We replant clear-felled forest with container seedlings and can't find enough planting crews.
We need an unmanned, eight-wheeled tree planting robot that prepares a spot, plants in it and drives on.

1. We want 5 machines a year. Our own workshop, which has plain machines, will maintain them. Parts that wear in the soil must be changeable in the forest with hand tools.
2. It plants 150 seedlings an hour, carries at least 850 (about 150 g each when wet) and runs 6 hours on one filling of fuel.
3. Seedlings come in our nursery trays: 350 x 215 mm, 85 mm deep, 10 by 6 cells, held by the rim.
4. It loosens a spot at least 350 mm across and 100 mm deep, also where the ground lies 150 mm lower than the wheels. It sets the seedling there and firms the soil round it.
5. Standing still, it can shift the spot 250 mm sideways to miss a stone.
6. On side slopes of up to 10° the seedling still stands upright.
7. It drives at 4 km/h on the flat, climbs 20° fully loaded and turns within an 11 m circle.
8. All wheels stay on the ground while one rolls over a 250 mm stump. A stump 350 mm high and 400 mm wide passes between the wheels.
9. For transport it is at most 5.4 m long, 1.75 m wide and 3.2 m high, and at most 2.6 t without plants and fluids. It can be tied down, and towed with a dead engine.
10. It stops by itself when a person comes within 1.5 m of the soil tools during planting. It can be stopped by hand from all four sides, and by radio.
11. It works in rain, mud and branches.

**Design reasoning**

**What the ground and the load ask for**

I take 2.3 t empty, 0.15 t of wet plants and trays and 0.07 t of fuel and oil: 2.52 t, or 24.7 kN. A 20° climb takes 24.7 x sin 20° = 8.4 kN. Soft ground at 0.15 adds 3.5 kN, so the wheels must pull 11.9 kN. The hardest tool load is a stone under an outer tooth with feed and cutter at their peaks.

**Crossing stumps and turning**

1. *Two bodies on four bogies.* Rigid axles would lift wheels off a stump. A bogie with wheels 770 mm apart needs asin(250/770) = 19° for the 250 mm stump; it has 25° each way. Its pivot rises only about 120 mm. If the opposite corner of the other body does the same, the bodies twist about 12°, so a roll joint between them gives 15° each way.

2. *Steering in the middle.* Skid steering would need no steering joint. But with bogies 1390 mm from the middle, turning on the spot at a friction of 0.6 takes 24.7 x 0.6 x 1.39 = 20.6 kNm, and the wheels give 16.7 x 0.595 = 9.9 kNm. So the bodies hinge by 40° each way on a 50 mm C45 pin. Forcing one body round at a standstill takes 12.4 x 0.6 x 0.71 = 5.3 kNm. Two 40/25 cylinders at 180 bar give 22.6 x 0.113 + 13.8 x 0.232 = 5.8 kNm at their worst angle: 9 % to spare on a guessed friction, so this is to be tested.

3. *A motor in every wheel.* Driving four wheels would load half the weight with the whole pull, a friction of about 1.0. Chains in the bogies would need tensioning and oil. Eight 255 cm³ motors give 730 Nm each: 8 x 730 / 0.35 = 16.7 kN. A flow divider for each body keeps a slipping wheel from taking the oil.

4. *Bogie pivots.* A bogie carries 6.2 kN; I allow three times that for shocks. The wheels stand 310 mm outside the trunnion's root: 18.5 kN x 310 mm on an 80 mm journal is 114 MPa in S355. Greased bronze bushes take the wear. The hoses pass through a hollow peg that is also the swing stop.

**One spot, three tools**

5. *A sliding beam.* A folding arm needs two joints moved together to push straight down. A 100 x 100 x 4 mm tube sliding on acetal pads does it with one cylinder. Drawn in, the teeth stand 468 mm above the ground; 800 mm of feed takes them 332 mm below wheel level. A stone stops an outer tooth with 400 Nm / 0.167 m = 2.4 kN. With the feed's 7.5 kN on the same tooth, I estimate about 170 MPa in the beam at its lower lifting hole at full feed, half of what S355 stands once; fatigue at the hole's edge has to be worked out.

6. *Cutter and tube on one circle.* A tube through the cutter's middle would save a movement, but its jaw gear is 200 mm wide and would displace the middle teeth. Instead both tools stand 672 mm from the slew axis, 18° apart. The cutter works, the beam lifts, and 18° of slew brings the tube over the same spot. The cutter parks crosswise to let tube and packer pass.

7. *Cutter.* Six bolted teeth of 450 HB wear steel sweep 397 mm. Feed and motor peaks bend the spindle by √((7.5 x 167)² + (2.4 x 173)²) = 1320 Nm, or 108 MPa in its plain 50 mm section. A bought spindle with taper roller bearings carries the bending, so the motor's shaft carries only torque. What the notches at the spindle's shoulder and keyway add is still to be calculated.

8. *Tilt and slew.* With the slew at zero the tilt axis runs fore and aft and would take out the whole lean on a side slope; slewed for planting, it takes out only a part. At full feed a stone under an outer tooth asks up to 7.5 x 0.29 + 2.3 x 1.48 = 5.6 kNm; with the beam upright the 63/36 cylinder gives 37.8 x 0.195 = 7.4 kNm. The slew sees 2.4 x 0.84 = 2.0 kNm against a peak of 2.6, and its worm locks itself.

9. *Planting.* The tube's bore is 53.9 mm; a plug from a 29 x 28 mm cell is 40 mm over its corners. The cylinder stands 76 mm beside the tube, so the bushes are spread over about 150 mm. Of 4.8 kN, some 3.3 kN reach the jaws at a friction of 0.3. A horseshoe foot then presses the soil round the stem.

**Getting a seedling out of 960**

10. *A carousel.* On fixed shelves of this size the far cells would put the wrist about 1.2 m from the shoulder, and two 400 mm links reach 0.8 m. Two turning shelves of eight trays bring every cell to the rear opening, with the wrist under 0.55 m out.

11. *A picker with upright axes.* On the level its swing motors carry no weight. On 20°, about 22 kg centred 0.65 m out asks 48 Nm of the shoulder, which is rated at 90. The elbow needs about 22 of its 25 Nm. A braked ball screw does the lifting.

**Power, hoses and stopping**

12. A 26 kW diesel drives a closed-loop pump for the wheels and a gear pump for the work. Hoses cross the roll joint through its 65 mm bore and climb through the slew ring's centre; the picker's leads run through its hollow servos.

13. Six stop buttons, the radio stop, four door switches and two safety scanners act on one relay. It cuts the valves and the engine, takes the torque off the servos and lets the spring brakes close.

**Making five a year**

- Chassis, bogies, turret and cradle: laser-cut S355, folded and welded. No special dies are needed.
- Steering bosses and sleeves: bored or reamed in line after welding, so that the pins enter.
- Trunnions, pins and bushes: turned.
- Hood and store frames: sawn tube. Rivet nuts give the thin walls a full thread.
- Panels: 2 mm 5052 aluminium, cut and rolled.
- Roofs, chin and store pan: vacuum-formed 3 mm ASA with sloping sides. The store and canopy roofs have 12 mm holes round 8 mm spigots, which gives 2 mm each way to grow in the sun. Over the 1.33 m from the antenna to the left front screw, about 16 °C of warming uses that up, and the hood's roof has only 6.6 mm holes for M6: all must be made larger.
- Camera pods, stop bezels and fingers: printed PA12.
- Bought: engine, pumps, motors, wheels, cylinders, slew drive, servos, valves, sensors and the folding step.

**Assembly and service**

1. Join the front frame and centre link, then pin on the rear frame. The steering pins enter from below, so they also come out with the store in place.
2. Hang the bogies and fit the wheels.
3. Fit the slew drive and rear valves, then the planting unit. The shroud's halves slide in last and come off the same way.
4. Set in the power pack, tanks and batteries, then build the hood.
5. Lower on the store's cage; fit carousel, electrics, skins and roofs.
6. Fit the picker, and test the stop circuit before any work.
7. For service, a lock bar holds the steering and a pin holds the beam up. Each tooth comes off with two M10 bolts.

**Check against the brief**

1. Volume and upkeep: met; teeth, jaws and packer foot come off with hand tools.
2. Rate: to be tested. 3 s driving, 2 s loading, 3 s cutting and 8 s of other moves give 225 an hour. Capacity: met, 960. Fuel: to be tested; 38 L lasts 6 h at a mean of about 19 kW.
3. Trays: not shown yet. They hang by their rims in 331 x 196 mm windows, 0.5 mm a side clear of the 330 x 195 mm body that I assume. Your trays must be measured and the windows cut to suit.
4. Spot: met, 397 mm across; 332 mm of reach against 250 needed. With the teeth 15 mm clear of the ground, the jaws reach 173 mm into it and the packer 113 mm. Soil firmness is to be tested.
5. Sideways shift: met, 276 mm.
6. Upright on side slopes: missed. The tilt has at least 38° each way, but its axis turns with the slew, which stands at 18 to 42° for planting. On a 10° slope a lean of asin(sin 10° x sin 18°) = 3° stays, and 7° at 42°. The plant also stands up to about 60 mm off the spot's middle. A second tilt axis across the first must take out up to 7° either way; its strength and weight have to be worked out. It must stand at zero while the beam is drawn in: the beam is then under 0.1 m behind the canopy, and 7° would move it 0.16 m at that height.
7. Speed: met, 5.0 km/h. Climb: met on pull, 16.7 against 11.9 kN; grip is to be tested. Turning: met, 9.8 m over the store's corner with the beam upright, and 10.3 m over the beam's tip while it leans.
8. Stumps: met, 25° of bogie swing against 19°. Clearance is 388 mm under the belly, with the tyres neither squashed nor sunk in, and over 560 mm between the bogies. The 38 mm to spare over the high stump are to be tested on soft ground.
9. Transport: met, 4.82 x 1.57 x 2.82 m with the beam upright. Mass: estimated at 2.3 t, to be weighed. Tie-down: met, four eyes. Towing: drag to be tested; a hand pump frees the brakes, but the wheel motors still move oil, which the standing pump would block. A bypass valve on that pump, opened by hand, lets it round. Nothing then brakes the machine, and on 10° it pulls downhill with 24.7 x sin 10° = 4.3 kN: its wheels must be chocked before brakes and bypass are opened, and downhill it must be held back from behind. At 2 km/h the wheels turn 15.2 times a minute and move 8 x 0.255 x 15.2 = 31 L/min; every 10 bar that this takes adds 0.9 kN to the 3.7 kN of soft ground.
10. Stopping: radio met. Buttons: met at the front and the sides, missed at the back; the rear pair is about 1.2 m ahead of the tyres' rear edge, so it must be reached from beside a tyre. A seventh button must be within reach from behind, outside the planting unit's swing; its place has to be worked out. The scanners' field is 2 m; I estimate that they see 95 % of it near the ground, to be tested. The unseen 5 % leaves this need open: a further scanner, or other places for these two, must cover it.
11. Weather: to be tested. Boxes drain, the main pivots are greased and electronics are enclosed. Branches: also to be tested; a skid shields the beam's tip, and cheeks the nose scanner.

Trade-offs I accept, and open hazards:

- Plants lean with the machine when it works up or down a slope; the second tilt axis will take out no more than 7° of that.
- The upper shelf is 1.8 m high to load. A wet tray weighs 9.5 kg and takes both hands, so a free-standing folding step with two treads, 0.2 and 0.4 m high, comes with each machine and brings that down to 1.4 m. It travels with the trays, and must stand firm before anyone climbs it; its handrail helps only on the way down.
- The picker has only 4 mm of lift to spare at the lower shelf.
- The bogies' ends hang to 225 mm beside the tyres.
- The hood and store doors' latches are in the steering gap, so the machine must be stopped before anyone reaches in. This hazard stays open until scanners guard the gap.
- The safety scanners guard the planting end; ahead of the moving machine there is only the navigation scanner. Further safety scanners, in the nose and on both sides of the steering gap, must act on the stop relay; the stopping distance, still to be measured, sets their fields.

The model below doesn't have the added scanners, the rear button, the second tilt axis and the larger roof holes yet. The folding step stands apart from the machine; the model neither draws nor lists it, so it must be ordered with each one. The scanners and the button hold up its release, since people can be hurt without them; so does the second tilt axis, since a need is missed without it.

design.py (build123d, millimetres) builds the pieces and their assembly, and ends with product, the parts list, where each made piece names the folder of its shop programs. Its other words: bodies: what moves as one, the first standing still; joins: how the copies of a body hold; joints: a tree, each at 0 in the pose drawn; stops: copies that meet at the end of a range; loops: pins that close a linkage; rolls: how it runs on the floor; cables: drawn only; order: each copy with the way it comes from, and how far; show: about six seconds of the product at work; along: threaded on before the wire is fixed; digs: goes into the ground; carries: the load of its use; yearly: how many are made in a year; spec: the ratings, loads, sizes and flows of such a product; drives: what moves each axis; tools: tool points with their payload. Part 1 of 7:

FILE: design.py
"""Eight-wheeled, articulated tree planting robot. x forward, y left, z up; the origin is on the floor under the steering pin."""

from contextlib import contextmanager
from functools import cache
from math import acos, asin, atan2, cos, degrees, hypot, radians, sin, tan
from typing import NamedTuple

from build123d import *


UP, DOWN, FORE, AFT, LEFT, RIGHT = (0, 0, 1), (0, 0, -1), (1, 0, 0), (-1, 0, 0), (0, 1, 0), (0, -1, 0)
SIDES = (-1, 1)  # right, left
HERE, HALF_TURN = Location(), Rot(0, 0, 180)
CUT, COMMON = Mode.SUBTRACT, Mode.INTERSECT
STANDING, HANGING = (Align.CENTER, Align.CENTER, Align.MIN), (Align.CENTER, Align.CENTER, Align.MAX)
CLEAR = {3: 3.4, 4: 4.5, 5: 5.5, 6: 6.6, 8: 9, 10: 11, 12: 13.5, 14: 15, 16: 17.5}
PITCH = {3: 0.5, 4: 0.7, 5: 0.8, 6: 1, 8: 1.25, 10: 1.5, 12: 1.75, 14: 2, 16: 2, 22: 1.5}
PILOT = 3.3  # for 4.2 tapping screws
RUN, PRESS, END_PLAY = 0.08, 0.09, 0.3
CLOSURE = 0.1  # by which a bronze bush's bore shrinks as it is pressed in

S355, S235, C45, WEAR = "structural steel S355", "mild steel S235", "steel C45", "wear steel 450 HB"
ALU_SHEET, ALU, BRONZE, POM = "aluminium 5052-H32", "aluminium 6061-T6", "phosphor bronze", "acetal (POM)"
WHITE, GREEN, BLACK, GREY = "#e6e3e3 paint", "#44935f paint", "#1d1d1f paint", "#77726f paint"
BEIGE, PALE, DARK, ZINC = "#dad4c8 paint", "#c4c6ca paint", "#2b302e paint", "zinc steel"
BLACK_PLASTIC, WHITE_PLASTIC, LIGHT = "#202022 plastic", "#eeeceb plastic", "#8dffc0 plastic"
# Laser-cut edges are brushed round by 0.3 before bending and coating, and are drawn square

PIECES = {}


def entered(entry):
    def enter(function):
        maker = cache(function)
        maker.title = function.__name__[5:].replace("_", " ").capitalize()
        PIECES[maker.title] = {key: value for key, value in entry(function.__name__[5:]).items() if value}
        return maker
    return enter


def made(material, finish=None, **more):
    """Lists a piece that the shop makes."""
    return entered(lambda folder: dict(folder=folder, material=material, finish=finish, **more))


def bought(what, grams=None, finish=None, material=None, threads=(), **more):
    """Lists a standard part, or one part of a unit that is sold as such."""
    return entered(lambda _: dict(bought=what, grams=grams, finish=finish, material=material, threads=list(threads), **more))


def threads(places, d, depth, male=False):
    """The threads of a bought part, each running in from its place."""
    return [{"male": male, "d": d, "pitch": PITCH[d], "from": tuple(p.position), "to": tuple((p * Pos(0, 0, -depth)).position)} for p in places]


# ---------------------------------------------------------------- features


def side(y=0):
    """Sketch plane with x and z; it extrudes toward the right."""
    return Plane.XZ.offset(-y)


def across(x=0):
    """Sketch plane with y and z; it extrudes forward."""
    return Plane.YZ.offset(x)


def level(z=0):
    return Plane.XY.offset(z)


def row(points, normal):
    """Places of screws: the head's seat, with z pointing out of the work."""
    return [Location(Plane(p, z_dir=normal)) for p in points]


def mirrored(places):
    flip = lambda v: (v.X, -v.Y, v.Z)
    return [Location(Plane(flip(p.position), z_dir=flip(p.z_axis.direction))) for p in places]


def on_hand(hand, places):
    """Places that are given on the right side."""
    return mirrored(places) if hand > 0 else places


def moved(frame, places):
    return [frame * p for p in places]


def sunk(places, depth):
    return [p * Pos(0, 0, -depth) for p in places]


def circle(diameter, count, z=0, start=0):
    """Places on a bolt circle about z."""
    return [Rot(0, 0, start + 360 * k / count) * Pos(diameter / 2, 0, z) for k in range(count)]


def between(start, end):
    """Frame of a tube that runs from start to end in a side view."""
    return Pos(*start) * Rot(0, -degrees(atan2(end[2] - start[2], end[0] - start[0])), 0)


def bore(places, d, depth, frame=HERE):
    """Holes running in from their places, in a piece that stands at frame."""
    with Locations(*moved(frame.inverse(), places)):
        Cylinder(d / 2, depth, align=HANGING, mode=CUT)


def block(x, y, z, mode=Mode.ADD, r=0):
    """A box between the given limits; r rounds its upright edges."""
    box = Solid.make_box(x[1] - x[0], y[1] - y[0], z[1] - z[0], Plane((x[0], y[0], z[0])))
    add(box.fillet(r, box.edges().filter_by(Axis.Z)) if r else box, mode=mode)


def peg(d, start, way, length, mode=Mode.ADD):
    add(Solid.make_cylinder(d / 2, length, Plane(start, z_dir=way)), mode=mode)


def turn(*outline, mode=Mode.ADD):
    """Revolves an outline of (diameter, z) about z."""
    revolve(Face(Wire.make_polygon([(d / 2, 0, z) for d, z in outline])), Axis.Z, mode=mode)


def bent(points, t, r):
    """Section of a bent sheet. One face runs through the points, the metal lies to its left; a third number is that bend's own inner radius."""
    at = [Vector(p[0], p[1]) for p in points]
    ways = [(b - a).normalized() for a, b in zip(at, at[1:])]
    lefts = [Vector(-w.Y, w.X) for w in ways]
    faces = []
    for lift in (0, t):
        edges, last = [], at[0] + lefts[0] * lift
        for k in range(1, len(at) - 1):
            angle = atan2(ways[k - 1].cross(ways[k]).Z, ways[k - 1].dot(ways[k]))
            hand = 1 if angle > 0 else -1
            radius = (points[k][2] if len(points[k]) > 2 else r) + (t if hand > 0 else 0)
            reach = radius * tan(abs(angle) / 2)
            centre = at[k] - ways[k - 1] * reach + lefts[k - 1] * radius * hand
            arc = [centre - n.normalized() * (radius * hand - lift) for n in (lefts[k - 1], lefts[k - 1] + lefts[k], lefts[k])]
            edges += [Edge.make_line(last, arc[0])] if (arc[0] - last).length > 1e-6 else []
            edges.append(Edge.make_three_point_arc(*arc))
            last = arc[2]
        end = at[-1] + lefts[-1] * lift
        faces.append(edges + ([Edge.make_line(last, end)] if (end - last).length > 1e-6 else []))
    ends = [Edge.make_line(at[k], at[k] + lefts[k] * t) for k in (0, -1)]
    return Face(Wire([*faces[0], *faces[1], *ends]))


def fold(plane, points, t, r, length, both=False):
    """Extrudes a bent sheet from its section on the plane."""
    extrude(plane * bent(points, t, r), amount=length / 2 if both else length, dir=plane.z_dir, both=both)


def tube(width, height, wall, length, start=0, end=0):
    """Rectangular tube along x; start and end lean its cuts toward +x at the top, in degrees."""
    with BuildSketch(across(-height)) as section:
        RectangleRounded(width, height, 1.5 * wall)
        RectangleRounded(width - 2 * wall, height - 2 * wall, 0.5 * wall, mode=CUT)
    extrude(section.sketch, amount=length + 2 * height)
    a, b = (height * tan(radians(lean)) for lean in (start, end))
    with BuildSketch(side()) as cuts:
        Polygon((-a, -height), (length - b, -height), (length + b, height), (a, height), align=None)
    extrude(cuts.sketch, amount=width, both=True, mode=COMMON)


def plain_tube(width, height, wall, length):
    with BuildPart() as part:
        tube(width, height, wall, length)
    return part.part


def round_tube(outside, inside, length, lead=0):
    """Tube along z, with a lead-in at both ends of its bore."""
    mouths = [(inside + 2 * lead, length), (inside, length - lead), (inside, lead), (inside + 2 * lead, 0)] if lead else [(inside, length), (inside, 0)]
    turn((outside, 0), (outside, length), *mouths)


def staggered(xs, ys, keep=lambda x, y: True):
    """Centres of a perforation: every other point of a grid."""
    return [(x, y) for i, x in enumerate(xs) for j, y in enumerate(ys) if (i + j) % 2 == 0 and keep(x, y)]


# ---------------------------------------------------------------- standard screws and nuts
# Metric screws that have no lock nut go in with medium thread locker.

HEADS = {  # thread: head across, head high, socket
    "ISO4762": {3: (5.5, 3, 2.5), 4: (7, 4, 3), 5: (8.5, 5, 4), 6: (10, 6, 5), 8: (13, 8, 6), 10: (16, 10, 8), 12: (18, 12, 10), 16: (24, 16, 14)},
    "ISO7380": {4: (7.6, 2.2, 2.5), 5: (9.5, 2.75, 3), 6: (10.5, 3.3, 4)},
    "ISO4017": {8: (13, 5.3, 0), 10: (16, 6.4, 0), 12: (18, 7.5, 0), 16: (24, 10, 0)},
    "TAPPING": {4.2: (8, 3.1, 2.5)},
}
NUTS = {4: (7, 5), 6: (10, 7), 8: (13, 9.5), 14: (21, 12.8)}  # across flats, high


def standard_screw(standard, d, length):
    """Lists a screw and gives its maker."""
    head, high, socket = HEADS[standard][d]

    def make():
        with BuildPart() as screw:
            Cylinder(d / 2, length, align=HANGING)
            if standard == "ISO4017":
                with BuildSketch():
                    RegularPolygon(head / 2, 6, major_radius=False)
                extrude(amount=high)
            else:
                crown = head - 0.2 * d if standard == "ISO4762" else 0.55 * head
                turn((0, 0), (head, 0), (head, high - 0.1 * d if standard == "ISO4762" else 0.3 * high), (crown, high), (0, high))
                with BuildSketch(level(high)):
                    RegularPolygon(socket / 2, 6, major_radius=False)
                extrude(amount=-0.55 * high, mode=CUT)
        return screw.part

    size = f"{d}x{length}" if standard == "TAPPING" else f"M{d}x{length}"
    maker = cache(make)
    maker.title = {"ISO4762": "Cap screw", "ISO7380": "Button screw", "ISO4017": "Bolt", "TAPPING": "Tapping screw"}[standard] + " " + size
    maker.length = length
    PIECES[maker.title] = {"bought": f"{standard} {size}", "finish": ZINC if standard in ("ISO4762", "ISO4017") else "stainless steel"}
    return maker


@cache
def cap_screw(d, length):
    return standard_screw("ISO4762", d, length)


@cache
def button_screw(d, length):
    return standard_screw("ISO7380", d, length)


@cache
def bolt(d, length):
    return standard_screw("ISO4017", d, length)


@cache
def tapping_screw(length):
    return standard_screw("TAPPING", 4.2, length)


def nut(d):
    with BuildPart() as part:
        with BuildSketch():
            RegularPolygon(NUTS[d][0] / 2, 6, major_radius=False)
            Circle(d / 2, mode=CUT)
        extrude(amount=NUTS[d][1])
    return part.part


@bought("ISO10511 M4")
def make_latch_nut():
    return nut(4)


@bought("ISO7040 M6")
def make_jaw_nut():
    return nut(6)


@bought("ISO7040 M8")
def make_lock_nut():
    return nut(8)


RIVET_NUT, RIVET_NUT_LENGTH, RIVET_NUT_SLEEVE = 9, 13, 6  # as set; its thread begins behind the wall and the bulge


@bought("blind rivet nut M6, 9 x 13 as set, for walls of 2 to 4, knurled, with flush head", 3, ZINC, S235, threads([Pos(0, 0, -RIVET_NUT_SLEEVE)], 6, RIVET_NUT_LENGTH - RIVET_NUT_SLEEVE))
def make_rivet_nut():
    """Gives a thin wall a full thread, which each screw runs right through. The bulge that grips behind the wall is left off"""
    with BuildPart() as part:
        turn((CLEAR[6], 0), (RIVET_NUT, 0), (RIVET_NUT, -RIVET_NUT_LENGTH), (6, -RIVET_NUT_LENGTH), (6, -RIVET_NUT_SLEEVE), (CLEAR[6], -RIVET_NUT_SLEEVE))
    return part.part


GREASE_WAY = 8


@bought("drive-in grease nipple 8, barbed", 5, ZINC, S235)
def make_grease_nipple():
    with BuildPart() as part:
        shank = GREASE_WAY + PRESS
        turn((2, -6), (shank - 1, -6), (shank, -5), (shank, 0), (10, 0), (10, 4), (5, 6), (5, 9), (6.5, 10), (5, 13), (2, 13))
    return part.part


@bought("drive-in grease nipple 8, barbed, with red dust cap", 6, "#c8281e plastic", S235)
def make_capped_nipple():
    with BuildPart() as part:
        shank = GREASE_WAY + PRESS
        turn((2, -6), (shank - 1, -6), (shank, -5), (shank, 0), (14, 0), (14, 12), (10, 16), (0, 16), (0, 13), (2, 13))
    return part.part


@bought("set screw ISO 4029 M6 x 5, cup point", 1, "blackened steel", "alloy steel 42CrMo4", threads([HERE], 6, 5, True))
def make_set_screw():
    with BuildPart() as part:
        turn((0, 0), (6, 0), (6, -4), (4, -5), (0, -5))
        with BuildSketch():
            RegularPolygon(1.5, 6, major_radius=False)
        extrude(amount=-2, mode=CUT)
    return part.part


WASHER = 1.6


@bought("wide washer ISO 7093 M6, 18 x 1.6", 3, "stainless steel", "stainless steel 304")
def make_cover_washer():
    return washer(18, 6.4, WASHER)


@bought("ISO4032 M14")
def make_wheel_nut():
    return nut(14)


# ---------------------------------------------------------------- pins, bushes and cylinders that several joints share

PIN_HEAD, PIN_CAP, PIN_PLAY = 6, 5, 0.25
PIN_SOCKET, SOCKET_DEEP, SOCKET_DRILLED = 10, 8, 11


def pin(d, grip, rim=5):
    """Headed pin that hangs from z = 0, tapped for the bolt of its cap."""
    with BuildPart() as part:
        head, shank, tip = d + 2 * rim, d - RUN, -grip - END_PLAY
        turn((0, PIN_HEAD), (head - 2, PIN_HEAD), (head, PIN_HEAD - 1), (head, 0), (shank, 0), (shank, tip + 1), (shank - 2, tip), (0, tip))
        bore(row([(0, 0, tip)], DOWN), 10, 20)
    return part.part


def socket_pin(d, grip):
    """A key in its head holds it while the bolt of its cap is turned."""
    with BuildPart() as part:
        add(pin(d, grip))
        bore([Pos(0, 0, PIN_HEAD)], PIN_SOCKET, SOCKET_DRILLED)
        with BuildSketch(level(PIN_HEAD)):
            RegularPolygon(PIN_SOCKET / 2 + 0.05, 6, major_radius=False)
        extrude(amount=-SOCKET_DEEP, mode=CUT)
    return part.part


def washer(outside, hole, thick):
    with BuildPart() as part:
        with BuildSketch():
            Circle(outside / 2)
            Circle(hole / 2, mode=CUT)
        extrude(amount=thick)
    return part.part


@made(S355, ZINC)
def make_pin_cap():
    return washer(40, CLEAR[10], PIN_CAP)


@made(S355, ZINC)
def make_wide_pin_cap():
    return washer(70, CLEAR[10], PIN_CAP)


def bush(inside, outside, flange, length, thick=5, fit=PRESS):
    """Flanged bush: the flange stands on z = 0 and the sleeve hangs below it."""
    with BuildPart() as part:
        seat = outside + fit
        turn((inside + 2, thick), (flange, thick), (flange, 0), (seat, 0), (seat, 1 - length), (seat - 2, -length), (inside, -length), (inside, thick - 1))
    return part.part


def grommet(hole):
    """Bonded into a hole of that size."""
    return bush(hole - 6, hole, hole + 10, 8, 3, -0.1)


GROMMET_HOLE, WIDE_GROMMET_HOLE = 40, 60


@bought("open grommet 40 x 34", 8, "black rubber", "rubber NBR")
def make_grommet():
    return grommet(GROMMET_HOLE)


@bought("open grommet 60 x 54", 12, "black rubber", "rubber NBR")
def make_wide_grommet():
    return grommet(WIDE_GROMMET_HOLE)


class Ram(NamedTuple):
    """Hydraulic cylinder with an eye at each end."""
    outside: float
    bore: float
    rod: float
    pin: float
    eyes: tuple  # widths at the base and at the rod
    closed: float
    stroke: float
    barrel: float = 0  # its length, where it doesn't fill the room between the eyes

    @property
    def neck(self):
        return 0.9 * self.pin + 8


def ram_barrel(ram):
    """The base eye is at the origin, its pin along z; the barrel points along x."""
    with BuildPart() as part:
        Cylinder(0.9 * ram.pin, ram.eyes[0])
        peg(min(ram.rod, ram.eyes[0] - 2), (0, 0, 0), FORE, ram.neck)
        peg(ram.outside, (ram.neck, 0, 0), FORE, ram.barrel or ram.closed - 2 * ram.neck)
        peg(ram.bore, (ram.neck + 10, 0, 0), FORE, ram.stroke + 20, CUT)
        peg(ram.rod + 0.1, (ram.neck + 10, 0, 0), FORE, ram.closed, CUT)
        Hole(ram.pin / 2 + 0.05)
    return part.part


def ram_rod(ram):
    """The rod's eye is at the origin; rod and piston point along -x."""
    with BuildPart() as part:
        length = ram.closed - ram.neck - 10
        Cylinder(0.9 * ram.pin, ram.eyes[1])
        peg(ram.rod, (0, 0, 0), AFT, length)
        peg(ram.bore - 0.1, (-length, 0, 0), FORE, 20)
        Hole(ram.pin / 2 + 0.05)
    return part.part


# ================================================================ bogies and wheels
# A bogie's origin is on its pivot, in its inner face; y points outboard.

TYRE_R, TYRE_WIDTH, LUG_DEPTH, LUGS = 350, 330, 16, 24
RIM_D, BEAD_D, RIM_WIDTH = 300, 270, 290
TRACK_Y, BOGIE_X, PIVOT_Z = 595, 1390, 470
HALF_BASE, WHEEL_DROP = 385, 120
BOGIE_Y, BOGIE_WIDTH, BOGIE_INNER, BOGIE_OUTER, BOGIE_WRAP = 290, 120, 6, 10, 5
BOGIE_TOP, BOGIE_END, BOGIE_CROTCH = 140, 125, 85
BOGIE_SWING = 25
BOGIE_DRAIN = 20
JOURNAL, BUSH_SEAT, PIVOT_TUBE, BUSH_FLANGE, RETAINER = 80, 92, 110, 5, 10
PEG_D, PEG_BORE, PEG_RADIUS, PEG_LENGTH, PEG_STAY, PEG_GAP = 60, 48, 95, 80, 8, 2.5
HUB_FACE, RIM_DISC = 330, 8
MOTOR_SPIGOT, MOTOR_PCD = 150, 180
COVER_D, COVER_THICK, SERVICE_HOLE = 240, 3, 204
STUD_PCD, HUB_PILOT = 140, 94  # wheel face: 5 x M14 on 140, pilot 94

OUTBOARD = Rot(-90, 0, 0)  # turns z to y
WHEEL_AXES = [Pos(end * HALF_BASE, 0, -WHEEL_DROP) * OUTBOARD for end in (-1, 1)]
COVER_PLACES = [axis * Rot(180, 0, 0) for axis in WHEEL_AXES]
COVER_SCREWS = circle(224, 10, COVER_THICK)
MOTOR_BOLTS = moved(Rot(180, 0, 0), circle(MOTOR_PCD, 6, BOGIE_OUTER - BOGIE_WIDTH))
RETAINER_BOLTS = circle(50, 3, RETAINER)
WHEEL_STUDS = circle(STUD_PCD, 5, 0, 18)


def bogie_outline(inset=0):
    top, end = BOGIE_TOP - inset, BOGIE_END - inset
    upper = atan2(WHEEL_DROP, HALF_BASE) + asin((BOGIE_TOP - BOGIE_END) / hypot(HALF_BASE, WHEEL_DROP))
    lower = atan2(WHEEL_DROP - BOGIE_CROTCH, HALF_BASE) + asin(BOGIE_END / hypot(HALF_BASE, WHEEL_DROP - BOGIE_CROTCH))
    shoulder = (top * sin(upper), top * cos(upper))
    over = (HALF_BASE + end * sin(upper), end * cos(upper) - WHEEL_DROP)
    under = (HALF_BASE - end * sin(lower), -end * cos(lower) - WHEEL_DROP)
    crotch = (0, inset / cos(lower) - BOGIE_CROTCH)
    with BuildSketch() as outline:
        with BuildLine():
            ThreePointArc((-shoulder[0], shoulder[1]), (0, top), shoulder)
            for hand in (-1, 1):
                a, b, c = ((hand * x, z) for x, z in (shoulder, over, under))
                Line(a, b)
                ThreePointArc(b, (hand * (HALF_BASE + end), -WHEEL_DROP), c)
                Line(c, crotch)
        make_face()
    return outline.sketch


def peg_slot(radius, swing):
    """Arc slot above the origin. Its sides leave a peg room for the play of welding; only its ends meet it, at +-swing."""
    reach = swing - degrees((PEG_GAP - 0.2) / radius)
    with BuildSketch() as slot:
        SlotArc(Edge.make_circle(radius, start_angle=90 - reach, end_angle=90 + reach), PEG_D + 2 * PEG_GAP)
    return slot.sketch


@made(S355, BLACK)
def make_bogie_inner_plate():
    with BuildPart() as part:
        with BuildSketch(side()):
            add(bogie_outline())
            Circle(PIVOT_TUBE / 2 + 0.15, mode=CUT)
            add(peg_slot(PEG_RADIUS, BOGIE_SWING), mode=CUT)
        extrude(amount=-BOGIE_INNER)
        bore(COVER_PLACES, SERVICE_HOLE, BOGIE_INNER)
        bore([cover * screw for cover in COVER_PLACES for screw in COVER_SCREWS], 6, 12)
    return part.part


@made(S355, BLACK)
def make_bogie_outer_plate():
    with BuildPart() as part:
        with BuildSketch(side(BOGIE_WIDTH)):
            add(bogie_outline())
            Circle(PIVOT_TUBE / 2 + 0.15, mode=CUT)
        extrude(amount=BOGIE_OUTER)
        bore(COVER_PLACES, MOTOR_SPIGOT + 0.4, BOGIE_WIDTH)
        bore([axis * screw for axis in WHEEL_AXES for screw in MOTOR_BOLTS], CLEAR[12], BOGIE_OUTER)
    return part.part


@made(S355, BLACK)
def make_bogie_wrap():
    """Half of the box's rim, with a drain at its lowest point; the two halves are butt welded at the top and in the crotch."""
    lower = atan2(WHEEL_DROP - BOGIE_CROTCH, HALF_BASE) + asin(BOGIE_END / hypot(HALF_BASE, WHEEL_DROP - BOGIE_CROTCH))
    with BuildPart() as part:
        with BuildSketch(side()):
            add(bogie_outline())
            add(bogie_outline(BOGIE_WRAP), mode=CUT)
            square = (20 * sin(lower), 20 * cos(lower))
            Polygon((0.4, 200), (0.4, 0), (0.4 + square[0], square[1] - BOGIE_CROTCH), (0.4 - square[0], -square[1] - BOGIE_CROTCH), (0, -300), (600, -300), (600, 200), align=None, mode=COMMON)
        extrude(amount=(BOGIE_WIDTH - BOGIE_INNER - BOGIE_OUTER) / 2, both=True)
        bore(row([(HALF_BASE, 0, -WHEEL_DROP - BOGIE_END)], DOWN), BOGIE_DRAIN, 2 * BOGIE_WRAP)
    return part.part


@made(S355, BLACK)
def make_bogie_tube():
    with BuildPart() as part:
        round_tube(PIVOT_TUBE, BUSH_SEAT, BOGIE_WIDTH, 1)
    return part.part


@made(BRONZE)
def make_pivot_bush():
    return bush(JOURNAL + CLOSURE, BUSH_SEAT, PIVOT_TUBE - 2, 40, BUSH_FLANGE)


def trunnion(collar, span):
    """A collar below z = 0, welded into its plate, and a journal for a bushed tube of that span."""
    with BuildPart() as part:
        d, tip = JOURNAL - RUN, span + 2 * (BUSH_FLANGE + END_PLAY)
        turn((0, -collar), (PIVOT_TUBE, -collar), (PIVOT_TUBE, 0), (d, 0), (d, tip - 1), (d - 2, tip), (0, tip))
        bore(moved(Pos(0, 0, tip - RETAINER), RETAINER_BOLTS), 10, 20)
    return part.part


TRUNNION_COLLAR, TRUNNION_TIP = 22, BOGIE_WIDTH + 2 * (BUSH_FLANGE + END_PLAY)


@made(S355, BLACK)
def make_bogie_trunnion():
    """Grease goes in at its tip and comes out between the bushes."""
    with BuildPart() as part:
        add(trunnion(TRUNNION_COLLAR, BOGIE_WIDTH))
        bore([Pos(0, 0, TRUNNION_TIP)], GREASE_WAY, TRUNNION_TIP / 2)
        peg(5, (0, 0, TRUNNION_TIP / 2 + 8), AFT, JOURNAL, CUT)
    return part.part


@made(S355, ZINC)
def make_retainer():
    with BuildPart() as part:
        Cylinder(PIVOT_TUBE / 2 - 3, RETAINER, align=STANDING)
        bore(RETAINER_BOLTS, CLEAR[10], RETAINER)
        Hole(9)  # for the grease gun
    return part.part


@made(S355, BLACK)
def make_stop_peg():
    """Hollow, so that the hoses pass through it."""
    with BuildPart() as part:
        round_tube(PEG_D, PEG_BORE, PEG_LENGTH)
    return part.part


@bought("hose liner 48 x 44, 84 long", 28, BLACK_PLASTIC, "PA6")
def make_peg_liner():
    with BuildPart() as part:
        turn((PEG_BORE - 4, -2), (PEG_BORE - 0.1, -2), (PEG_BORE - 0.1, PEG_LENGTH + 2), (PEG_BORE - 4, PEG_LENGTH + 2))
    return part.part


def peg_stay(tube_d, radius):
    """Ties the inner end of a stop peg, at +y, to the tube that it stands beside."""
    with BuildPart() as part:
        with BuildSketch():
            Polygon((-tube_d / 2, tube_d / 4), (tube_d / 2, tube_d / 4), (PEG_D / 2 + 12, radius), (-PEG_D / 2 - 12, radius), align=None)
            with Locations((0, radius)):
                Circle(PEG_D / 2 + 12)
                Circle(PEG_D / 2 + 0.15, mode=CUT)
            Circle(tube_d / 2 + 0.15, mode=CUT)
        extrude(amount=PEG_STAY)
    return part.part


AXLE_D = 100


@made(S355, BLACK)
def make_bogie_peg_stay():
    return peg_stay(AXLE_D, PEG_RADIUS)


@made(S355, ZINC)
def make_service_cover():
    """On a bogie it is reached with that wheel jacked down, below the frame's belly."""
    with BuildPart() as part:
        Cylinder(COVER_D / 2, COVER_THICK, align=STANDING)
        bore(COVER_SCREWS, CLEAR[6], COVER_THICK)
    return part.part


WHEEL_MOTOR = "hydraulic radial piston wheel motor 255 cm3 250 bar with taper roller bearings, spring brake and speed sensor"


@bought(WHEEL_MOTOR, 21000, BLACK, "cast iron", threads(sunk(MOTOR_BOLTS, BOGIE_OUTER), 12, 20))
def make_wheel_motor():
    with BuildPart() as part:
        face = BOGIE_WIDTH
        turn((0, 55), (MOTOR_SPIGOT - 10, 55), (MOTOR_SPIGOT, 60), (MOTOR_SPIGOT, face), (210, face), (210, face + 22), (180, face + 26), (180, 215), (140, 235), (140, 300),
             (70, 300), (70, 160), (0, 160))
        bore(sunk(MOTOR_BOLTS, BOGIE_OUTER), 12, 20)
    return part.part


@bought(WHEEL_MOTOR, 6000, ZINC, "steel C45", threads(moved(Pos(0, 0, HUB_FACE + 26), WHEEL_STUDS), 14, 26, male=True))
def make_wheel_hub():
    with BuildPart() as part:
        turn((0, 160.2), (69.9, 160.2), (69.9, 180), (69.9, 300.2), (110, 300.2), (110, 314), (175, 314), (175, HUB_FACE), (HUB_PILOT - 0.2, HUB_FACE), (HUB_PILOT - 0.2, HUB_FACE + 14),
             (60, HUB_FACE + 16), (54, HUB_FACE + 36), (0, HUB_FACE + 36))
        with Locations(*moved(Pos(0, 0, HUB_FACE), WHEEL_STUDS)):
            Cylinder(7, 26, align=STANDING)
    return part.part


WHEEL = "forestry wheel 700 x 330, 5 holes on 140"
RIM_MIDDLE = TRACK_Y - BOGIE_Y


@bought(WHEEL, 9000, "#b9c0c0 paint", S235)
def make_rim():
    """Origin in the wheel's middle plane; z points outboard."""
    with BuildPart() as part:
        half, disc = RIM_WIDTH / 2, HUB_FACE - RIM_MIDDLE
        outside = [(RIM_D, half), (RIM_D, half - 6), (BEAD_D, half - 14)]
        inside = [(226, disc + RIM_DISC + 14), (228, half - 75), (252, half - 62), (256, half - 16), (276, half - 3)]
        turn(*outside, *[(d, -z) for d, z in outside[::-1]], (276, 3 - half), (256, 16 - half), (250, disc - 20), (226, disc), (HUB_PILOT, disc),
             (HUB_PILOT, disc + RIM_DISC), (196, disc + RIM_DISC), *inside)
        bore(moved(Pos(0, 0, disc + RIM_DISC), WHEEL_STUDS), CLEAR[14], RIM_DISC)
    return part.part


LUG_PATH = [(-10, 8.5, 350), (55, 2, 348), (108, -5, 337), (136, -7.5, 319), (152, -8, 294)]  # across, degrees round, radius


@bought(WHEEL, 24000, "black rubber", "rubber NR")
def make_tyre():
    """Chevron lugs in two rows, half a pitch apart."""
    rim, crown = RIM_WIDTH / 2, TYRE_R - LUG_DEPTH
    lugs = []
    for hand in (-1, 1):
        sections = [Rot(0, 0, angle) * Wire.make_polygon([(r, -11, hand * z), (r, 11, hand * z), (r - 34, 18, hand * z * 0.9), (r - 34, -18, hand * z * 0.9)]) for z, angle, r in LUG_PATH]
        lug = Solid.make_loft(sections, ruled=True)
        lugs += [Rot(0, 0, 360 / LUGS * (k + (hand + 1) / 4)) * lug for k in range(LUGS)]
    with BuildPart() as carcass:
        with BuildSketch(Plane.XZ):
            with BuildLine():
                for hand in (-1, 1):
                    Polyline((BEAD_D / 2, 0), (BEAD_D / 2, hand * (rim - 14)), (RIM_D / 2, hand * (rim - 6)))
                    ThreePointArc((RIM_D / 2, hand * (rim - 6)), (220, hand * TYRE_WIDTH / 2), (280, hand * 155))
                    ThreePointArc((280, hand * 155), (305, hand * 138), (320, hand * 112))
                ThreePointArc((320, -112), (crown, 0), (320, 112))
            make_face()
        revolve(axis=Axis.Z)
    return carcass.part.fuse(*lugs)


# ================================================================ front frame

TUB_Y, TUB_SIDE = 278, 8
TUB_INSIDE = TUB_Y - TUB_SIDE
FRONT_REAR, FRONT_NOSE, FRONT_BELLY, DECK_Z, DECK_THICK = 845, 2123, 388, 990, 8
DECK_TOP, DECK_Y, DECK_FRONT = DECK_Z + DECK_THICK, 505, 1934
CHIN_FLOOR, NOSE_BOX_FLOOR = 888, 586
GUARD_X, GUARD_KNEE, GUARD_FOOT, GUARD_THICK = 2056, 495, 1950, 6
SPINE_Z, WALL = 635, 12
ROLL_SWING, ROLL_PEG_RADIUS = 15, 125
ROLL_JOURNAL, ROLL_BORE, ROLL_SEAT, ROLL_TUBE, ROLL_SPAN = 110, 65, 125, 150, 240
TRUNNION_Y = BOGIE_Y - BUSH_FLANGE - END_PLAY
BELLY_THICK, DIVIDER_AHEAD, VALVE_HIGH, VALVE_PAD = 5, 140, 76, 10
SECTION_PITCH, SECTION_ROW, DIVIDER_PITCH, DIVIDER_ROW = 36, 22, 40, 32  # of the hose ports, which stand in two rows
CROSSWISE = Rot(0, 0, 90)
VALVE_BOLTS = row([(x, 0, VALVE_HIGH) for x in (-105, 105)], UP)
FRONT_DIVIDER, BRAKE_BLOCK = (Pos(x, 0, FRONT_BELLY + BELLY_THICK + VALVE_PAD) * CROSSWISE for x in (BOGIE_X + DIVIDER_AHEAD, 1730))
FRONT_EYES = [Pos(1945, hand * TUB_Y, 560) * Rot(0, 0, 90 * hand) for hand in SIDES]  # behind the leading wheels

GUARD_BOLTS = row([(GUARD_X + GUARD_THICK, hand * 220, 535) for hand in SIDES], FORE)
CHIN_SCREWS = row([(2098, y, CHIN_FLOOR + 3) for y in (-200, 0, 200)], UP)
LOCK_BOLTS = row([(FRONT_REAR + WALL, -150 + y, 876) for y in (-22, 22)], FORE)
ROLL_LOCK_PORT = (-150, 825)  # y, z
ROLL_BOLTS = circle(88, 4, RETAINER, 45)
ROLL_NIPPLE = row([(-ROLL_TUBE / 2, 0, ROLL_SPAN / 2)], AFT)


def bogie_holes(x):
    with Locations((x, PIVOT_Z)):
        Circle(PIVOT_TUBE / 2 + 0.15, mode=CUT)
        with Locations((0, PEG_RADIUS)):
            Circle(PEG_D / 2 + 0.15, mode=CUT)


@made(S355, BLACK)
def make_front_side_plate():
    with BuildPart() as part:
        with BuildSketch(side()):
            Polygon((FRONT_REAR, DECK_Z), (DECK_FRONT, DECK_Z), (2082, CHIN_FLOOR), (FRONT_NOSE, CHIN_FLOOR), (FRONT_NOSE, NOSE_BOX_FLOOR), (GUARD_X, NOSE_BOX_FLOOR),
                    (GUARD_X, GUARD_KNEE + 8), (GUARD_X - 12, GUARD_KNEE - 10), (GUARD_FOOT - 3, FRONT_BELLY), (1100, FRONT_BELLY), (FRONT_REAR, 540), align=None)
            bogie_holes(BOGIE_X)
        extrude(amount=TUB_SIDE / 2, both=True)
    return part.part


@made(S355, BLACK)
def make_axle_tube():
    with BuildPart() as part:
        round_tube(AXLE_D, AXLE_D - 12, 2 * (TRUNNION_Y - TRUNNION_COLLAR))
    return part.part


@made(S355, BLACK)
def make_front_belly():
    with BuildPart() as part:
        fold(side(), [(FRONT_REAR + 10, 534), (1100, FRONT_BELLY), (GUARD_FOOT - 6, FRONT_BELLY)], BELLY_THICK, 10, 2 * TUB_INSIDE, both=True)
    return part.part


@made(S355, BLACK)
def make_valve_pad():
    with BuildPart() as part:
        block((-120, 120), (-30, 30), (-VALVE_PAD, 0), r=5)
        bore(VALVE_BOLTS, 8, VALVE_HIGH + VALVE_PAD)
    return part.part


@made(S355, BLACK)
def make_front_wall():
    with BuildPart() as part:
        block((FRONT_REAR, FRONT_REAR + WALL), (-TUB_INSIDE, TUB_INSIDE), (540, DECK_Z))
        peg(ROLL_TUBE + 0.3, (FRONT_REAR, 0, SPINE_Z), FORE, WALL, CUT)
        peg(PEG_D + 0.3, (FRONT_REAR, 0, SPINE_Z + ROLL_PEG_RADIUS), FORE, WALL, CUT)
        peg(16, (FRONT_REAR, *ROLL_LOCK_PORT), FORE, WALL, CUT)
        bore(LOCK_BOLTS, CLEAR[10], WALL)
    return part.part


@made(S355, BLACK)
def make_roll_bulkhead():
    with BuildPart() as part:
        block((0, WALL), (-TUB_INSIDE, TUB_INSIDE), (-115, 115))
        peg(ROLL_TUBE + 0.3, (0, 0, 0), FORE, WALL, CUT)
    return part.part


@made(S355, BLACK)
def make_roll_tube():
    with BuildPart() as part:
        round_tube(ROLL_TUBE, ROLL_SEAT, ROLL_SPAN, 1)
        bore(ROLL_NIPPLE, GREASE_WAY, 20)
    return part.part


@made(S355, BLACK)
def make_roll_peg_stay():
    return peg_stay(ROLL_TUBE, ROLL_PEG_RADIUS)


@made(BRONZE)
def make_roll_bush():
    return bush(ROLL_JOURNAL + CLOSURE, ROLL_SEAT, ROLL_TUBE - 2, 50, BUSH_FLANGE)


@made(S355, BLACK)
def make_nose_box():
    """The vented front of the chassis; its top flange carries the chin."""
    with BuildPart() as part:
        fold(side(), [(GUARD_X + 8, NOSE_BOX_FLOOR), (FRONT_NOSE, NOSE_BOX_FLOOR), (FRONT_NOSE, CHIN_FLOOR), (2084, CHIN_FLOOR)], 3, 5, 2 * TUB_INSIDE, both=True)
        vents = staggered(range(-220, 221, 20), range(780, 865, 14), lambda y, z: abs(y) <= 170 + (z - 780))
        bore(row([(FRONT_NOSE, y, z) for y, z in vents], FORE), 14, 3)
        bore(CHIN_SCREWS, RIVET_NUT, 8)
    return part.part


@made(S355, BLACK)
def make_guard_bar():
    with BuildPart() as part:
        block((GUARD_X - WALL, GUARD_X), (-TUB_INSIDE, TUB_INSIDE), (505, 580))
        bore(GUARD_BOLTS, 12, 20)
    return part.part


@made(S355, DARK)
def make_belly_guard():
    """Comes off to give onto the front valves."""
    with BuildPart() as part:
        face = GUARD_X + GUARD_THICK
        fold(side(), [(GUARD_FOOT + 6, FRONT_BELLY), (face, GUARD_KNEE - 2), (face, 582)], GUARD_THICK, 14, 2 * TUB_Y, both=True)
        with BuildSketch(across(face)):
            with Locations((0, 530), (0, 560)):
                SlotOverall(240, 10)
        extrude(amount=-GUARD_THICK, mode=CUT)
        bore(GUARD_BOLTS, CLEAR[12], GUARD_THICK)
    return part.part


@bought("hydraulic brake calliper, spring applied, M10 flange", 1900, PALE, "cast iron", threads(sunk(LOCK_BOLTS, WALL), 10, 24))
def make_roll_lock():
    """Grips the rim of the link's end plate while the robot plants."""
    with BuildPart() as part:
        block((LINK_END - 12, FRONT_REAR), (-190, -110), (795, 892), r=6)
        block((LINK_END - 0.5, LINK_END + LINK_PLATE + 0.5), (-190, -110), (795, 858), CUT)
        bore(sunk(LOCK_BOLTS, WALL), 10, 24)
    return part.part


@made(S355, BLACK)
def make_lashing_eye():
    """For tying down, lifting and towing. Its edge at x = 0 is welded to a frame."""
    with BuildPart() as part:
        with BuildSketch(side()):
            Polygon((0, -50), (45, -34), (45, 34), (0, 50), align=None)
            with Locations((36, 0)):
                Circle(36)
                Circle(18, mode=CUT)
        extrude(amount=7.5, both=True)
    return part.part


# ================================================================ centre link and steering

BEAM, BEAM_WALL, HINGE_PLATE = 160, 8, 12
LINK_START, LINK_END, LINK_PLATE = 90, 815, 15
KING_PIN, KING_SEAT, KNUCKLE_D = 50, 62, 90
KNUCKLE = BEAM - 2 * (BUSH_FLANGE + END_PLAY)
KNUCKLE_NIPPLE = row([(-KNUCKLE_D / 2, 0, KNUCKLE / 2)], AFT)
KING_LOCK = row([(-35, 0, PIN_HEAD)], UP)
KING_BOSS, KING_BOSS_LENGTH, HINGE_NOSE_R = 90, 30, 70
KING_GRIP = BEAM + 2 * KING_BOSS_LENGTH
STEER_SWING = 40
STEER_Y, STEER_BASE_X, STEER_ROD_X, STEER_EYE = 200, -480, 120, 30
STEER_RAM = Ram(50, 40, 25, 25, (STEER_EYE - 2, STEER_EYE), 435, 285)
STEER_GRIP = BEAM + 2 * HINGE_PLATE
EAR_THICK, EAR_GAP = 12, STEER_EYE + 1
STEER_SLEEVE, STEER_SLEEVE_D = (STEER_GRIP - EAR_GAP) / 2 - EAR_THICK, 35
SLEEVE_LOCK = row([(STEER_SLEEVE_D / 2, 0, STEER_SLEEVE / 2)], FORE)
BASE_NIPPLE = row([(0, -0.9 * STEER_RAM.pin, 0)], RIGHT)
LINK_PORT = Pos(700, 0, SPINE_Z + BEAM / 2)  # where the harness enters the link
LOCK_BAR_XS, LOCK_BAR_Y, LOCK_BAR_THICK, LOCK_BOSS = (-400, 300), 250, 15, 15
LOCK_BAR_LENGTH = LOCK_BAR_XS[1] - LOCK_BAR_XS[0]
LOCK_BAR_STOWED = Pos(1000, TUB_Y + LOCK_BOSS, 900) * OUTBOARD
LOCK_BAR_BOLTS = row([(x, 0, LOCK_BAR_THICK) for x in (0, LOCK_BAR_LENGTH)], UP)
LOCK_BAR_BOSSES = moved(LOCK_BAR_STOWED, sunk(LOCK_BAR_BOLTS, LOCK_BAR_THICK + LOCK_BOSS))


@made(S355, DARK)
def make_link_beam():
    with BuildPart() as part:
        tube(BEAM, BEAM, BEAM_WALL, LINK_END - LINK_START)
        bore([LINK_PORT], WIDE_GROMMET_HOLE, BEAM_WALL, Pos(LINK_START, 0, SPINE_Z))
    return part.part


@made(S355, BLACK)
def make_link_doubler():
    with BuildPart() as part:
        block((LINK_START + 5, 480), (-66, 66), (0, HINGE_PLATE), r=15)
    return part.part


@made(S355, BLACK)
def make_lock_lug():
    """Lies under the link, level with the lower hinge plate."""
    with BuildPart() as part:
        with BuildSketch():
            x = LOCK_BAR_XS[1]
            Polygon((x - 70, 0), (x + 130, 0), (x + 130, BEAM / 2), (x + 24, LOCK_BAR_Y + 12), (x - 27, LOCK_BAR_Y), (x - 70, BEAM / 2), align=None)
            with Locations((x, LOCK_BAR_Y)):
                Circle(28)
                Circle(8, mode=CUT)
        extrude(amount=HINGE_PLATE)
    return part.part


@made(S355, "#c8281e paint")
def make_lock_bar():
    """Bolted under the lock lug and the hinge plate, it holds the steering straight for transport and for work between the bodies. It is drawn stowed."""
    with BuildPart() as part:
        with BuildSketch():
            SlotCenterPoint((LOCK_BAR_LENGTH / 2, 0), (0, 0), 38)
        extrude(amount=LOCK_BAR_THICK)
        bore(LOCK_BAR_BOLTS, CLEAR[16], LOCK_BAR_THICK)
    return part.part


@made(S355, BLACK)
def make_lock_boss():
    with BuildPart() as part:
        round_tube(32, 16, LOCK_BOSS)
    return part.part


@made(S355, BLACK)
def make_link_lug():
    """Two of them stand in the beam's end and hold the knuckle."""
    with BuildPart() as part:
        with BuildSketch():
            half = BEAM / 2 - BEAM_WALL - 5
            with Locations((95, 0)):
                Rectangle(190, 2 * half)
            Circle(half)
            Circle(KNUCKLE_D / 2 + 0.15, mode=CUT)
        extrude(amount=15)
    return part.part


@made(S355, BLACK)
def make_knuckle():
    with BuildPart() as part:
        round_tube(KNUCKLE_D, KING_SEAT, KNUCKLE, 1)
        bore(KNUCKLE_NIPPLE, GREASE_WAY, 20)
    return part.part


@made(BRONZE)
def make_king_bush():
    return bush(KING_PIN + CLOSURE, KING_SEAT, KNUCKLE_D - 2, 45, BUSH_FLANGE)


@made(S355, BLACK)
def make_steering_ear():
    with BuildPart() as part:
        with BuildSketch():
            Polygon((STEER_ROD_X - 15, BEAM / 2), (400, BEAM / 2), (400, BEAM / 2 + 15), (STEER_ROD_X + 16, STEER_Y + 31), (STEER_ROD_X - 35, STEER_Y), align=None)
            with Locations((STEER_ROD_X, STEER_Y)):
                Circle(35)
                Circle(STEER_RAM.pin / 2, mode=CUT)
        extrude(amount=EAR_THICK / 2, both=True)
    return part.part


@made(S355, BLACK)
def make_link_end_plate():
    """Its slot stops the roll, and the calliper grips its rim."""
    with BuildPart() as part:
        with BuildSketch(across()):
            Circle(240)
            Polygon((-92, -92), (92, -92), (92, 160), (0, 250), (-220, 250), (-220, 120), (-92, 20), align=None, mode=COMMON)
            Circle(130 / 2 + 0.15, mode=CUT)
            add(peg_slot(ROLL_PEG_RADIUS, ROLL_SWING), mode=CUT)
        extrude(amount=LINK_PLATE)
    return part.part


ROLL_COLLAR = FRONT_REAR - BUSH_FLANGE - END_PLAY - LINK_END
ROLL_TIP = ROLL_SPAN + 2 * (BUSH_FLANGE + END_PLAY)


@made(S355, BLACK)
def make_roll_journal():
    with BuildPart() as part:
        d = ROLL_JOURNAL - RUN
        turn((ROLL_BORE, -ROLL_COLLAR), (130, -ROLL_COLLAR), (130, 0), (d, 0), (d, ROLL_TIP - 1), (d - 2, ROLL_TIP), (ROLL_BORE, ROLL_TIP))
        bore(moved(Pos(0, 0, ROLL_TIP - RETAINER), ROLL_BOLTS), 10, 20)
    return part.part


@made(S355, ZINC)
def make_roll_retainer():
    with BuildPart() as part:
        round_tube(ROLL_TUBE - 6, ROLL_BORE, RETAINER)
        bore(ROLL_BOLTS, CLEAR[10], RETAINER)
    return part.part


@made(C45, ZINC)
def make_king_pin():
    """Goes in from below, as the steering pins do, so that it comes out with the store in place. A screw through its head keeps it from turning."""
    with BuildPart() as part:
        add(pin(KING_PIN, KING_GRIP, 19))
        bore(KING_LOCK, CLEAR[8], PIN_HEAD)
    return part.part


@made(S355, BLACK)
def make_king_boss():
    """The two are welded into the hinge plates on a mandrel that sets their gap, whatever the beam's size; then they are bored in line."""
    with BuildPart() as part:
        round_tube(KING_BOSS, KING_PIN, KING_BOSS_LENGTH, 1)
        bore(moved(Pos(0, 0, KING_BOSS_LENGTH - PIN_HEAD), KING_LOCK), 8, 16)
    return part.part


@made(C45, ZINC)
def make_steering_pin():
    return pin(STEER_RAM.pin, STEER_GRIP)


@made(S355, PALE)
def make_steering_sleeve():
    """Welded to an ear or a hinge plate, and reamed in line with its fellow. Its set screw holds the pin still, so that only the cylinder's greased eye wears."""
    with BuildPart() as part:
        round_tube(STEER_SLEEVE_D, STEER_RAM.pin, STEER_SLEEVE)
        bore(SLEEVE_LOCK, 6, 10)
    return part.part


STEER_CYLINDER = "hydraulic cylinder 40/25 x 285, 200 bar, with sealed, bronze-bushed eyes and position sensor"


@bought(STEER_CYLINDER, 3700, DARK, S355)
def make_steering_barrel():
    with BuildPart() as part:
        add(ram_barrel(STEER_RAM))
        bore(BASE_NIPPLE, GREASE_WAY, 8)
    return part.part


@bought(STEER_CYLINDER, 1900, "chrome", C45)
def make_steering_rod():
    return ram_rod(STEER_RAM)


# ================================================================ rear frame

REAR_BELLY, REAR_WALL_X, REAR_BEAM_END, REAR_PROW = 400, -875, -110, -370
SLEW_X, REAR_DECK_Z, REAR_DECK = -1700, 690, 12
REAR_DECK_TOP, SHROUD_TOP = REAR_DECK_Z + REAR_DECK, 840
SHELF_Z = SPINE_Z - BEAM / 2 - HINGE_PLATE
BEARER_XS, BEARER_Z, BEARER_HIGH, BEARER_LENGTH = (-680, -120), SPINE_Z + BEAM / 2 + HINGE_PLATE, 50, 580
STORE_FEET_Y, PAN_FLOOR, FORMED, FORMED_R = 250, 790, 3, 14
RISER_X = -330  # where the store's harness leaves the spine
SLEW_BOLTS = moved(Pos(SLEW_X, 0, REAR_DECK_TOP), circle(380, 12, 20, 15)[1:-1])  # the worm lies over the other two places

STEERING_PORTS = row([(REAR_WALL_X, hand * 130, SPINE_Z) for hand in SIDES], FORE)  # for the hoses
SHROUD_Y, SHROUD_FOOT, SHROUD_HOLE, SHROUD_SHEET = TUB_Y + 2, 608, 340, 2
SHROUD_SEAM_X, SHROUD_SEAM_Z, SHROUD_GAP, SHROUD_SLIDE = -1300, 653, 1, 140
SHROUD_SCREWS, SHROUD_FRONT_SCREWS = (row([(x, -SHROUD_Y, 678) for x in xs], RIGHT) for xs in ((-1640, -1340), (-1260, -920)))
HATCH_X, HATCH_LENGTH, HATCH_WIDTH, HATCH_SEAL = -1095, 370, 500, 2  # over the rear valves
HATCH_Z = SHROUD_TOP + SHROUD_SHEET + HATCH_SEAL
HATCH_SCREWS = row([(HATCH_X + end * (HATCH_LENGTH / 2 - 14), hand * (HATCH_WIDTH / 2 - 14), HATCH_Z + SHROUD_SHEET) for end in (-1, 1) for hand in SIDES], UP)
REAR_DIVIDER, REAR_VALVES = (Pos(x, y, REAR_BELLY + BELLY_THICK + VALVE_PAD) * CROSSWISE for x, y in ((DIVIDER_AHEAD - BOGIE_X, 0), (-1050, -86)))
BELLY_DRAIN, DRAIN_Y = 30, TUB_INSIDE - 25
BELLY_DRAINS = row([(SLEW_X - DRAIN_Y, 0, REAR_BELLY)] + [(x, hand * DRAIN_Y, REAR_BELLY) for x in (SLEW_X, -1310, -915, -600) for hand in SIDES], DOWN)
REAR_EYES = [Pos(SLEW_X, 0, 500) * Rot(0, 0, 180 + 35 * hand) * Pos(TUB_Y, 0, 0) for hand in SIDES]


def tail_outline(radius, front):
    """Plan of the rear frame: round about the slew axis, straight ahead of it."""
    with BuildSketch() as outline:
        with Locations((SLEW_X, 0)):
            Circle(radius)
            Rectangle(front - SLEW_X, 2 * radius, align=(Align.MIN, Align.CENTER))
    return outline.sketch


@made(S355, BLACK)
def make_rear_side_plate():
    with BuildPart() as part:
        with BuildSketch(side()):
            Polygon((SLEW_X, REAR_BELLY), (-500, REAR_BELLY), (REAR_PROW, SHELF_Z), (REAR_WALL_X, SHELF_Z), (REAR_WALL_X, REAR_DECK_Z), (SLEW_X, REAR_DECK_Z), align=None)
            bogie_holes(-BOGIE_X)
            with Locations(*[(p.position.X, p.position.Z) for p in SHROUD_SCREWS + SHROUD_FRONT_SCREWS]):
                Circle(3, mode=CUT)
        extrude(amount=TUB_SIDE / 2, both=True)
    return part.part


@made(S355, BLACK)
def make_tail_plate():
    with BuildPart() as part:
        with BuildSketch(level(REAR_BELLY)):
            with Locations((SLEW_X, 0)):
                Circle(TUB_Y)
                Circle(TUB_INSIDE, mode=CUT)
                Rectangle(TUB_Y, 2 * TUB_Y, align=(Align.MIN, Align.CENTER), mode=CUT)
        extrude(amount=REAR_DECK_Z - REAR_BELLY)
    return part.part


@made(S355, BLACK)
def make_rear_belly():
    """It drains at its tail and along both sides, so that the tub empties on any slope."""
    with BuildPart() as part:
        fold(side(), [(SLEW_X - TUB_Y, REAR_BELLY), (-500, REAR_BELLY), (REAR_PROW - 4, SHELF_Z - 4)], BELLY_THICK, 10, 2 * TUB_INSIDE, both=True)
        extrude(tail_outline(TUB_INSIDE, 0), amount=REAR_DECK_Z, mode=COMMON)
        for hand in SIDES:
            block((STEER_BASE_X - 70, 0), sorted((hand * (STEER_Y - 35), hand * TUB_Y)), (0, SHELF_Z), CUT)  # gives onto the steering pins
        bore(BELLY_DRAINS, BELLY_DRAIN, BELLY_THICK)
    return part.part


@made(S355, BLACK)
def make_rear_wall():
    with BuildPart() as part:
        block((REAR_WALL_X - WALL, REAR_WALL_X), (-TUB_INSIDE, TUB_INSIDE), (REAR_BELLY + 5, REAR_DECK_Z))
        peg(120, (REAR_WALL_X, 0, SPINE_Z - 15), AFT, WALL, CUT)
        bore(STEERING_PORTS, GROMMET_HOLE, WALL)
    return part.part


@made(S355, BLACK)
def make_rear_deck():
    with BuildPart() as part:
        extrude(level(REAR_DECK_Z) * tail_outline(TUB_Y, REAR_WALL_X), amount=REAR_DECK)
        peg(120, (SLEW_X, 0, REAR_DECK_Z), UP, REAR_DECK, CUT)
        block((-1330, -960), (-220, 220), (REAR_DECK_Z, REAR_DECK_TOP), CUT, r=40)
        bore(SLEW_BOLTS, 12, 40)
    return part.part


@made(S355, BLACK)
def make_rear_beam():
    with BuildPart() as part:
        tube(BEAM, BEAM, BEAM_WALL, REAR_BEAM_END - REAR_WALL_X)
        peg(WIDE_GROMMET_HOLE, (RISER_X - REAR_WALL_X, 0, 0), UP, BEAM, CUT)
    return part.part


@made(S355, BLACK)
def make_hinge_plate():
    """One lies under the rear beam and one on it; they hold the king pin's bosses and the cylinders' base pins."""
    with BuildPart() as part:
        with BuildSketch():
            half = [(REAR_WALL_X, TUB_Y), (REAR_PROW, TUB_Y), (-190, 150), (20, HINGE_NOSE_R - 3)]
            Polygon(*half, *[(x, -y) for x, y in half[::-1]], align=None)
            Circle(HINGE_NOSE_R)
            Circle(KING_BOSS / 2 + 0.15, mode=CUT)
            with Locations(*[(STEER_BASE_X, hand * STEER_Y) for hand in SIDES]):
                Circle(STEER_RAM.pin / 2, mode=CUT)
            with Locations((RISER_X, 0)):
                Circle(WIDE_GROMMET_HOLE / 2, mode=CUT)
            with Locations((LOCK_BAR_XS[0], LOCK_BAR_Y)):
                Circle(8, mode=CUT)
        extrude(amount=HINGE_PLATE)
    return part.part


@made(S355, BLACK)
def make_store_bearer():
    with BuildPart() as part:
        tube(60, BEARER_HIGH, 5, BEARER_LENGTH)
        bore(row([(BEARER_LENGTH / 2 + hand * STORE_FEET_Y, 0, BEARER_HIGH / 2) for hand in SIDES], UP), 18, 5)
    return part.part


STORE_FOOT = PAN_FLOOR + FORMED - BEARER_Z - BEARER_HIGH


@made(S355, BLACK)
def make_store_foot():
    with BuildPart() as part:
        Cylinder(20, STORE_FOOT, align=STANDING)
        bore([Pos(0, 0, STORE_FOOT)], 16, STORE_FOOT)
    return part.part


@made(ALU_SHEET, PALE)
def make_right_shroud_skirt():
    """The shroud parts along its middle. Each half slides out from under the turret and lifts over the tyres, which bares the slew drive's bolts and motor."""
    with BuildPart() as part:
        front, tail = SHROUD_SEAM_X - SHROUD_GAP, SLEW_X - SHROUD_Y
        fold(level(SHROUD_FOOT), [(tail, 0), (tail, -SHROUD_Y), (front, -SHROUD_Y)], SHROUD_SHEET, TUB_Y, SHROUD_TOP - SHROUD_FOOT)
        with BuildSketch(side()):
            Polygon((front, SHROUD_SEAM_Z), (SLEW_X, SHROUD_FOOT), (front, SHROUD_FOOT), align=None)
        extrude(amount=SHROUD_Y, mode=CUT)
        block((tail - 1, front), (-SHROUD_GAP / 2, 0), (SHROUD_FOOT, SHROUD_TOP), CUT)
        bore(SHROUD_SCREWS, CLEAR[6], SHROUD_SHEET)
    return part.part


@made(ALU_SHEET, PALE)
def make_left_shroud_skirt():
    return mirror(make_right_shroud_skirt(), Plane.XZ)


@made(ALU_SHEET, PALE)
def make_shroud_lid():
    """The left half's; the right one is the same, turned over."""
    with BuildPart() as part:
        with BuildSketch():
            add(tail_outline(SHROUD_Y, SHROUD_SEAM_X - SHROUD_GAP))
            with Locations((SLEW_X, 0)):
                Circle(SHROUD_HOLE / 2, mode=CUT)
            split(bisect_by=Plane.ZX.offset(SHROUD_GAP / 2))
        extrude(amount=SHROUD_SHEET / 2, both=True)
    return part.part


def hatch_outline(z, inset=0, r=14):
    with BuildSketch(level(z)) as outline:
        with Locations((HATCH_X, 0)):
            RectangleRounded(HATCH_LENGTH - 2 * inset, HATCH_WIDTH - 2 * inset, r)
    return outline.sketch


@made(ALU_SHEET, PALE)
def make_shroud_front():
    with BuildPart() as part:
        top = SHROUD_TOP + SHROUD_SHEET
        fold(across(SHROUD_SEAM_X), [(SHROUD_Y, SHROUD_SEAM_Z), (SHROUD_Y, top), (-SHROUD_Y, top), (-SHROUD_Y, SHROUD_SEAM_Z)], SHROUD_SHEET, 3, REAR_WALL_X - 5 - SHROUD_SEAM_X)
        extrude(hatch_outline(SHROUD_TOP, 25, 30), amount=SHROUD_SHEET, mode=CUT)
        bore(sunk(HATCH_SCREWS, SHROUD_SHEET + HATCH_SEAL), RIVET_NUT, SHROUD_SHEET)
        bore(SHROUD_FRONT_SCREWS + mirrored(SHROUD_FRONT_SCREWS), CLEAR[6], SHROUD_SHEET)
    return part.part


@made(ALU_SHEET, PALE)
def make_shroud_hatch():
    with BuildPart() as part:
        extrude(hatch_outline(HATCH_Z), amount=SHROUD_SHEET)
        bore(HATCH_SCREWS, CLEAR[6], SHROUD_SHEET)
    return part.part


@bought("self-adhesive EPDM foam seal 25 x 3, 1.7 m", 25, "black rubber", "foam")
def make_hatch_seal():
    """Drawn as the hatch squeezes it, from 3 to 2"""
    with BuildPart() as part:
        extrude(hatch_outline(HATCH_Z), amount=-HATCH_SEAL)
        extrude(hatch_outline(HATCH_Z, 25, 30), amount=-HATCH_SEAL, mode=CUT)
        bore(HATCH_SCREWS, CLEAR[6], SHROUD_SHEET + HATCH_SEAL)
    return part.part


SECTIONS = [SECTION_PITCH * k for k in range(-2, 3)]


def valve_block(sections):
    with BuildPart() as part:
        block((-120, 124), (-40, 40), (0, VALVE_HIGH), r=4)
        for x in sections:
            peg(32, (x, -85, 42), LEFT, 170)
        bore(VALVE_BOLTS, CLEAR[8], VALVE_HIGH)
    return part.part


@bought("hydraulic valve block 250 bar, 5 closed-centre proportional sections 24 V 0.8 A with ports G3/8 and port reliefs, plain inlet G1/2", 8500, ZINC, S355)
def make_valve_block():
    """The arm's: feed, scarifier, tube, jaws and packer. It is fed from the rear block's power-beyond port, and unloaded by that block's dump valve."""
    return valve_block(SECTIONS)
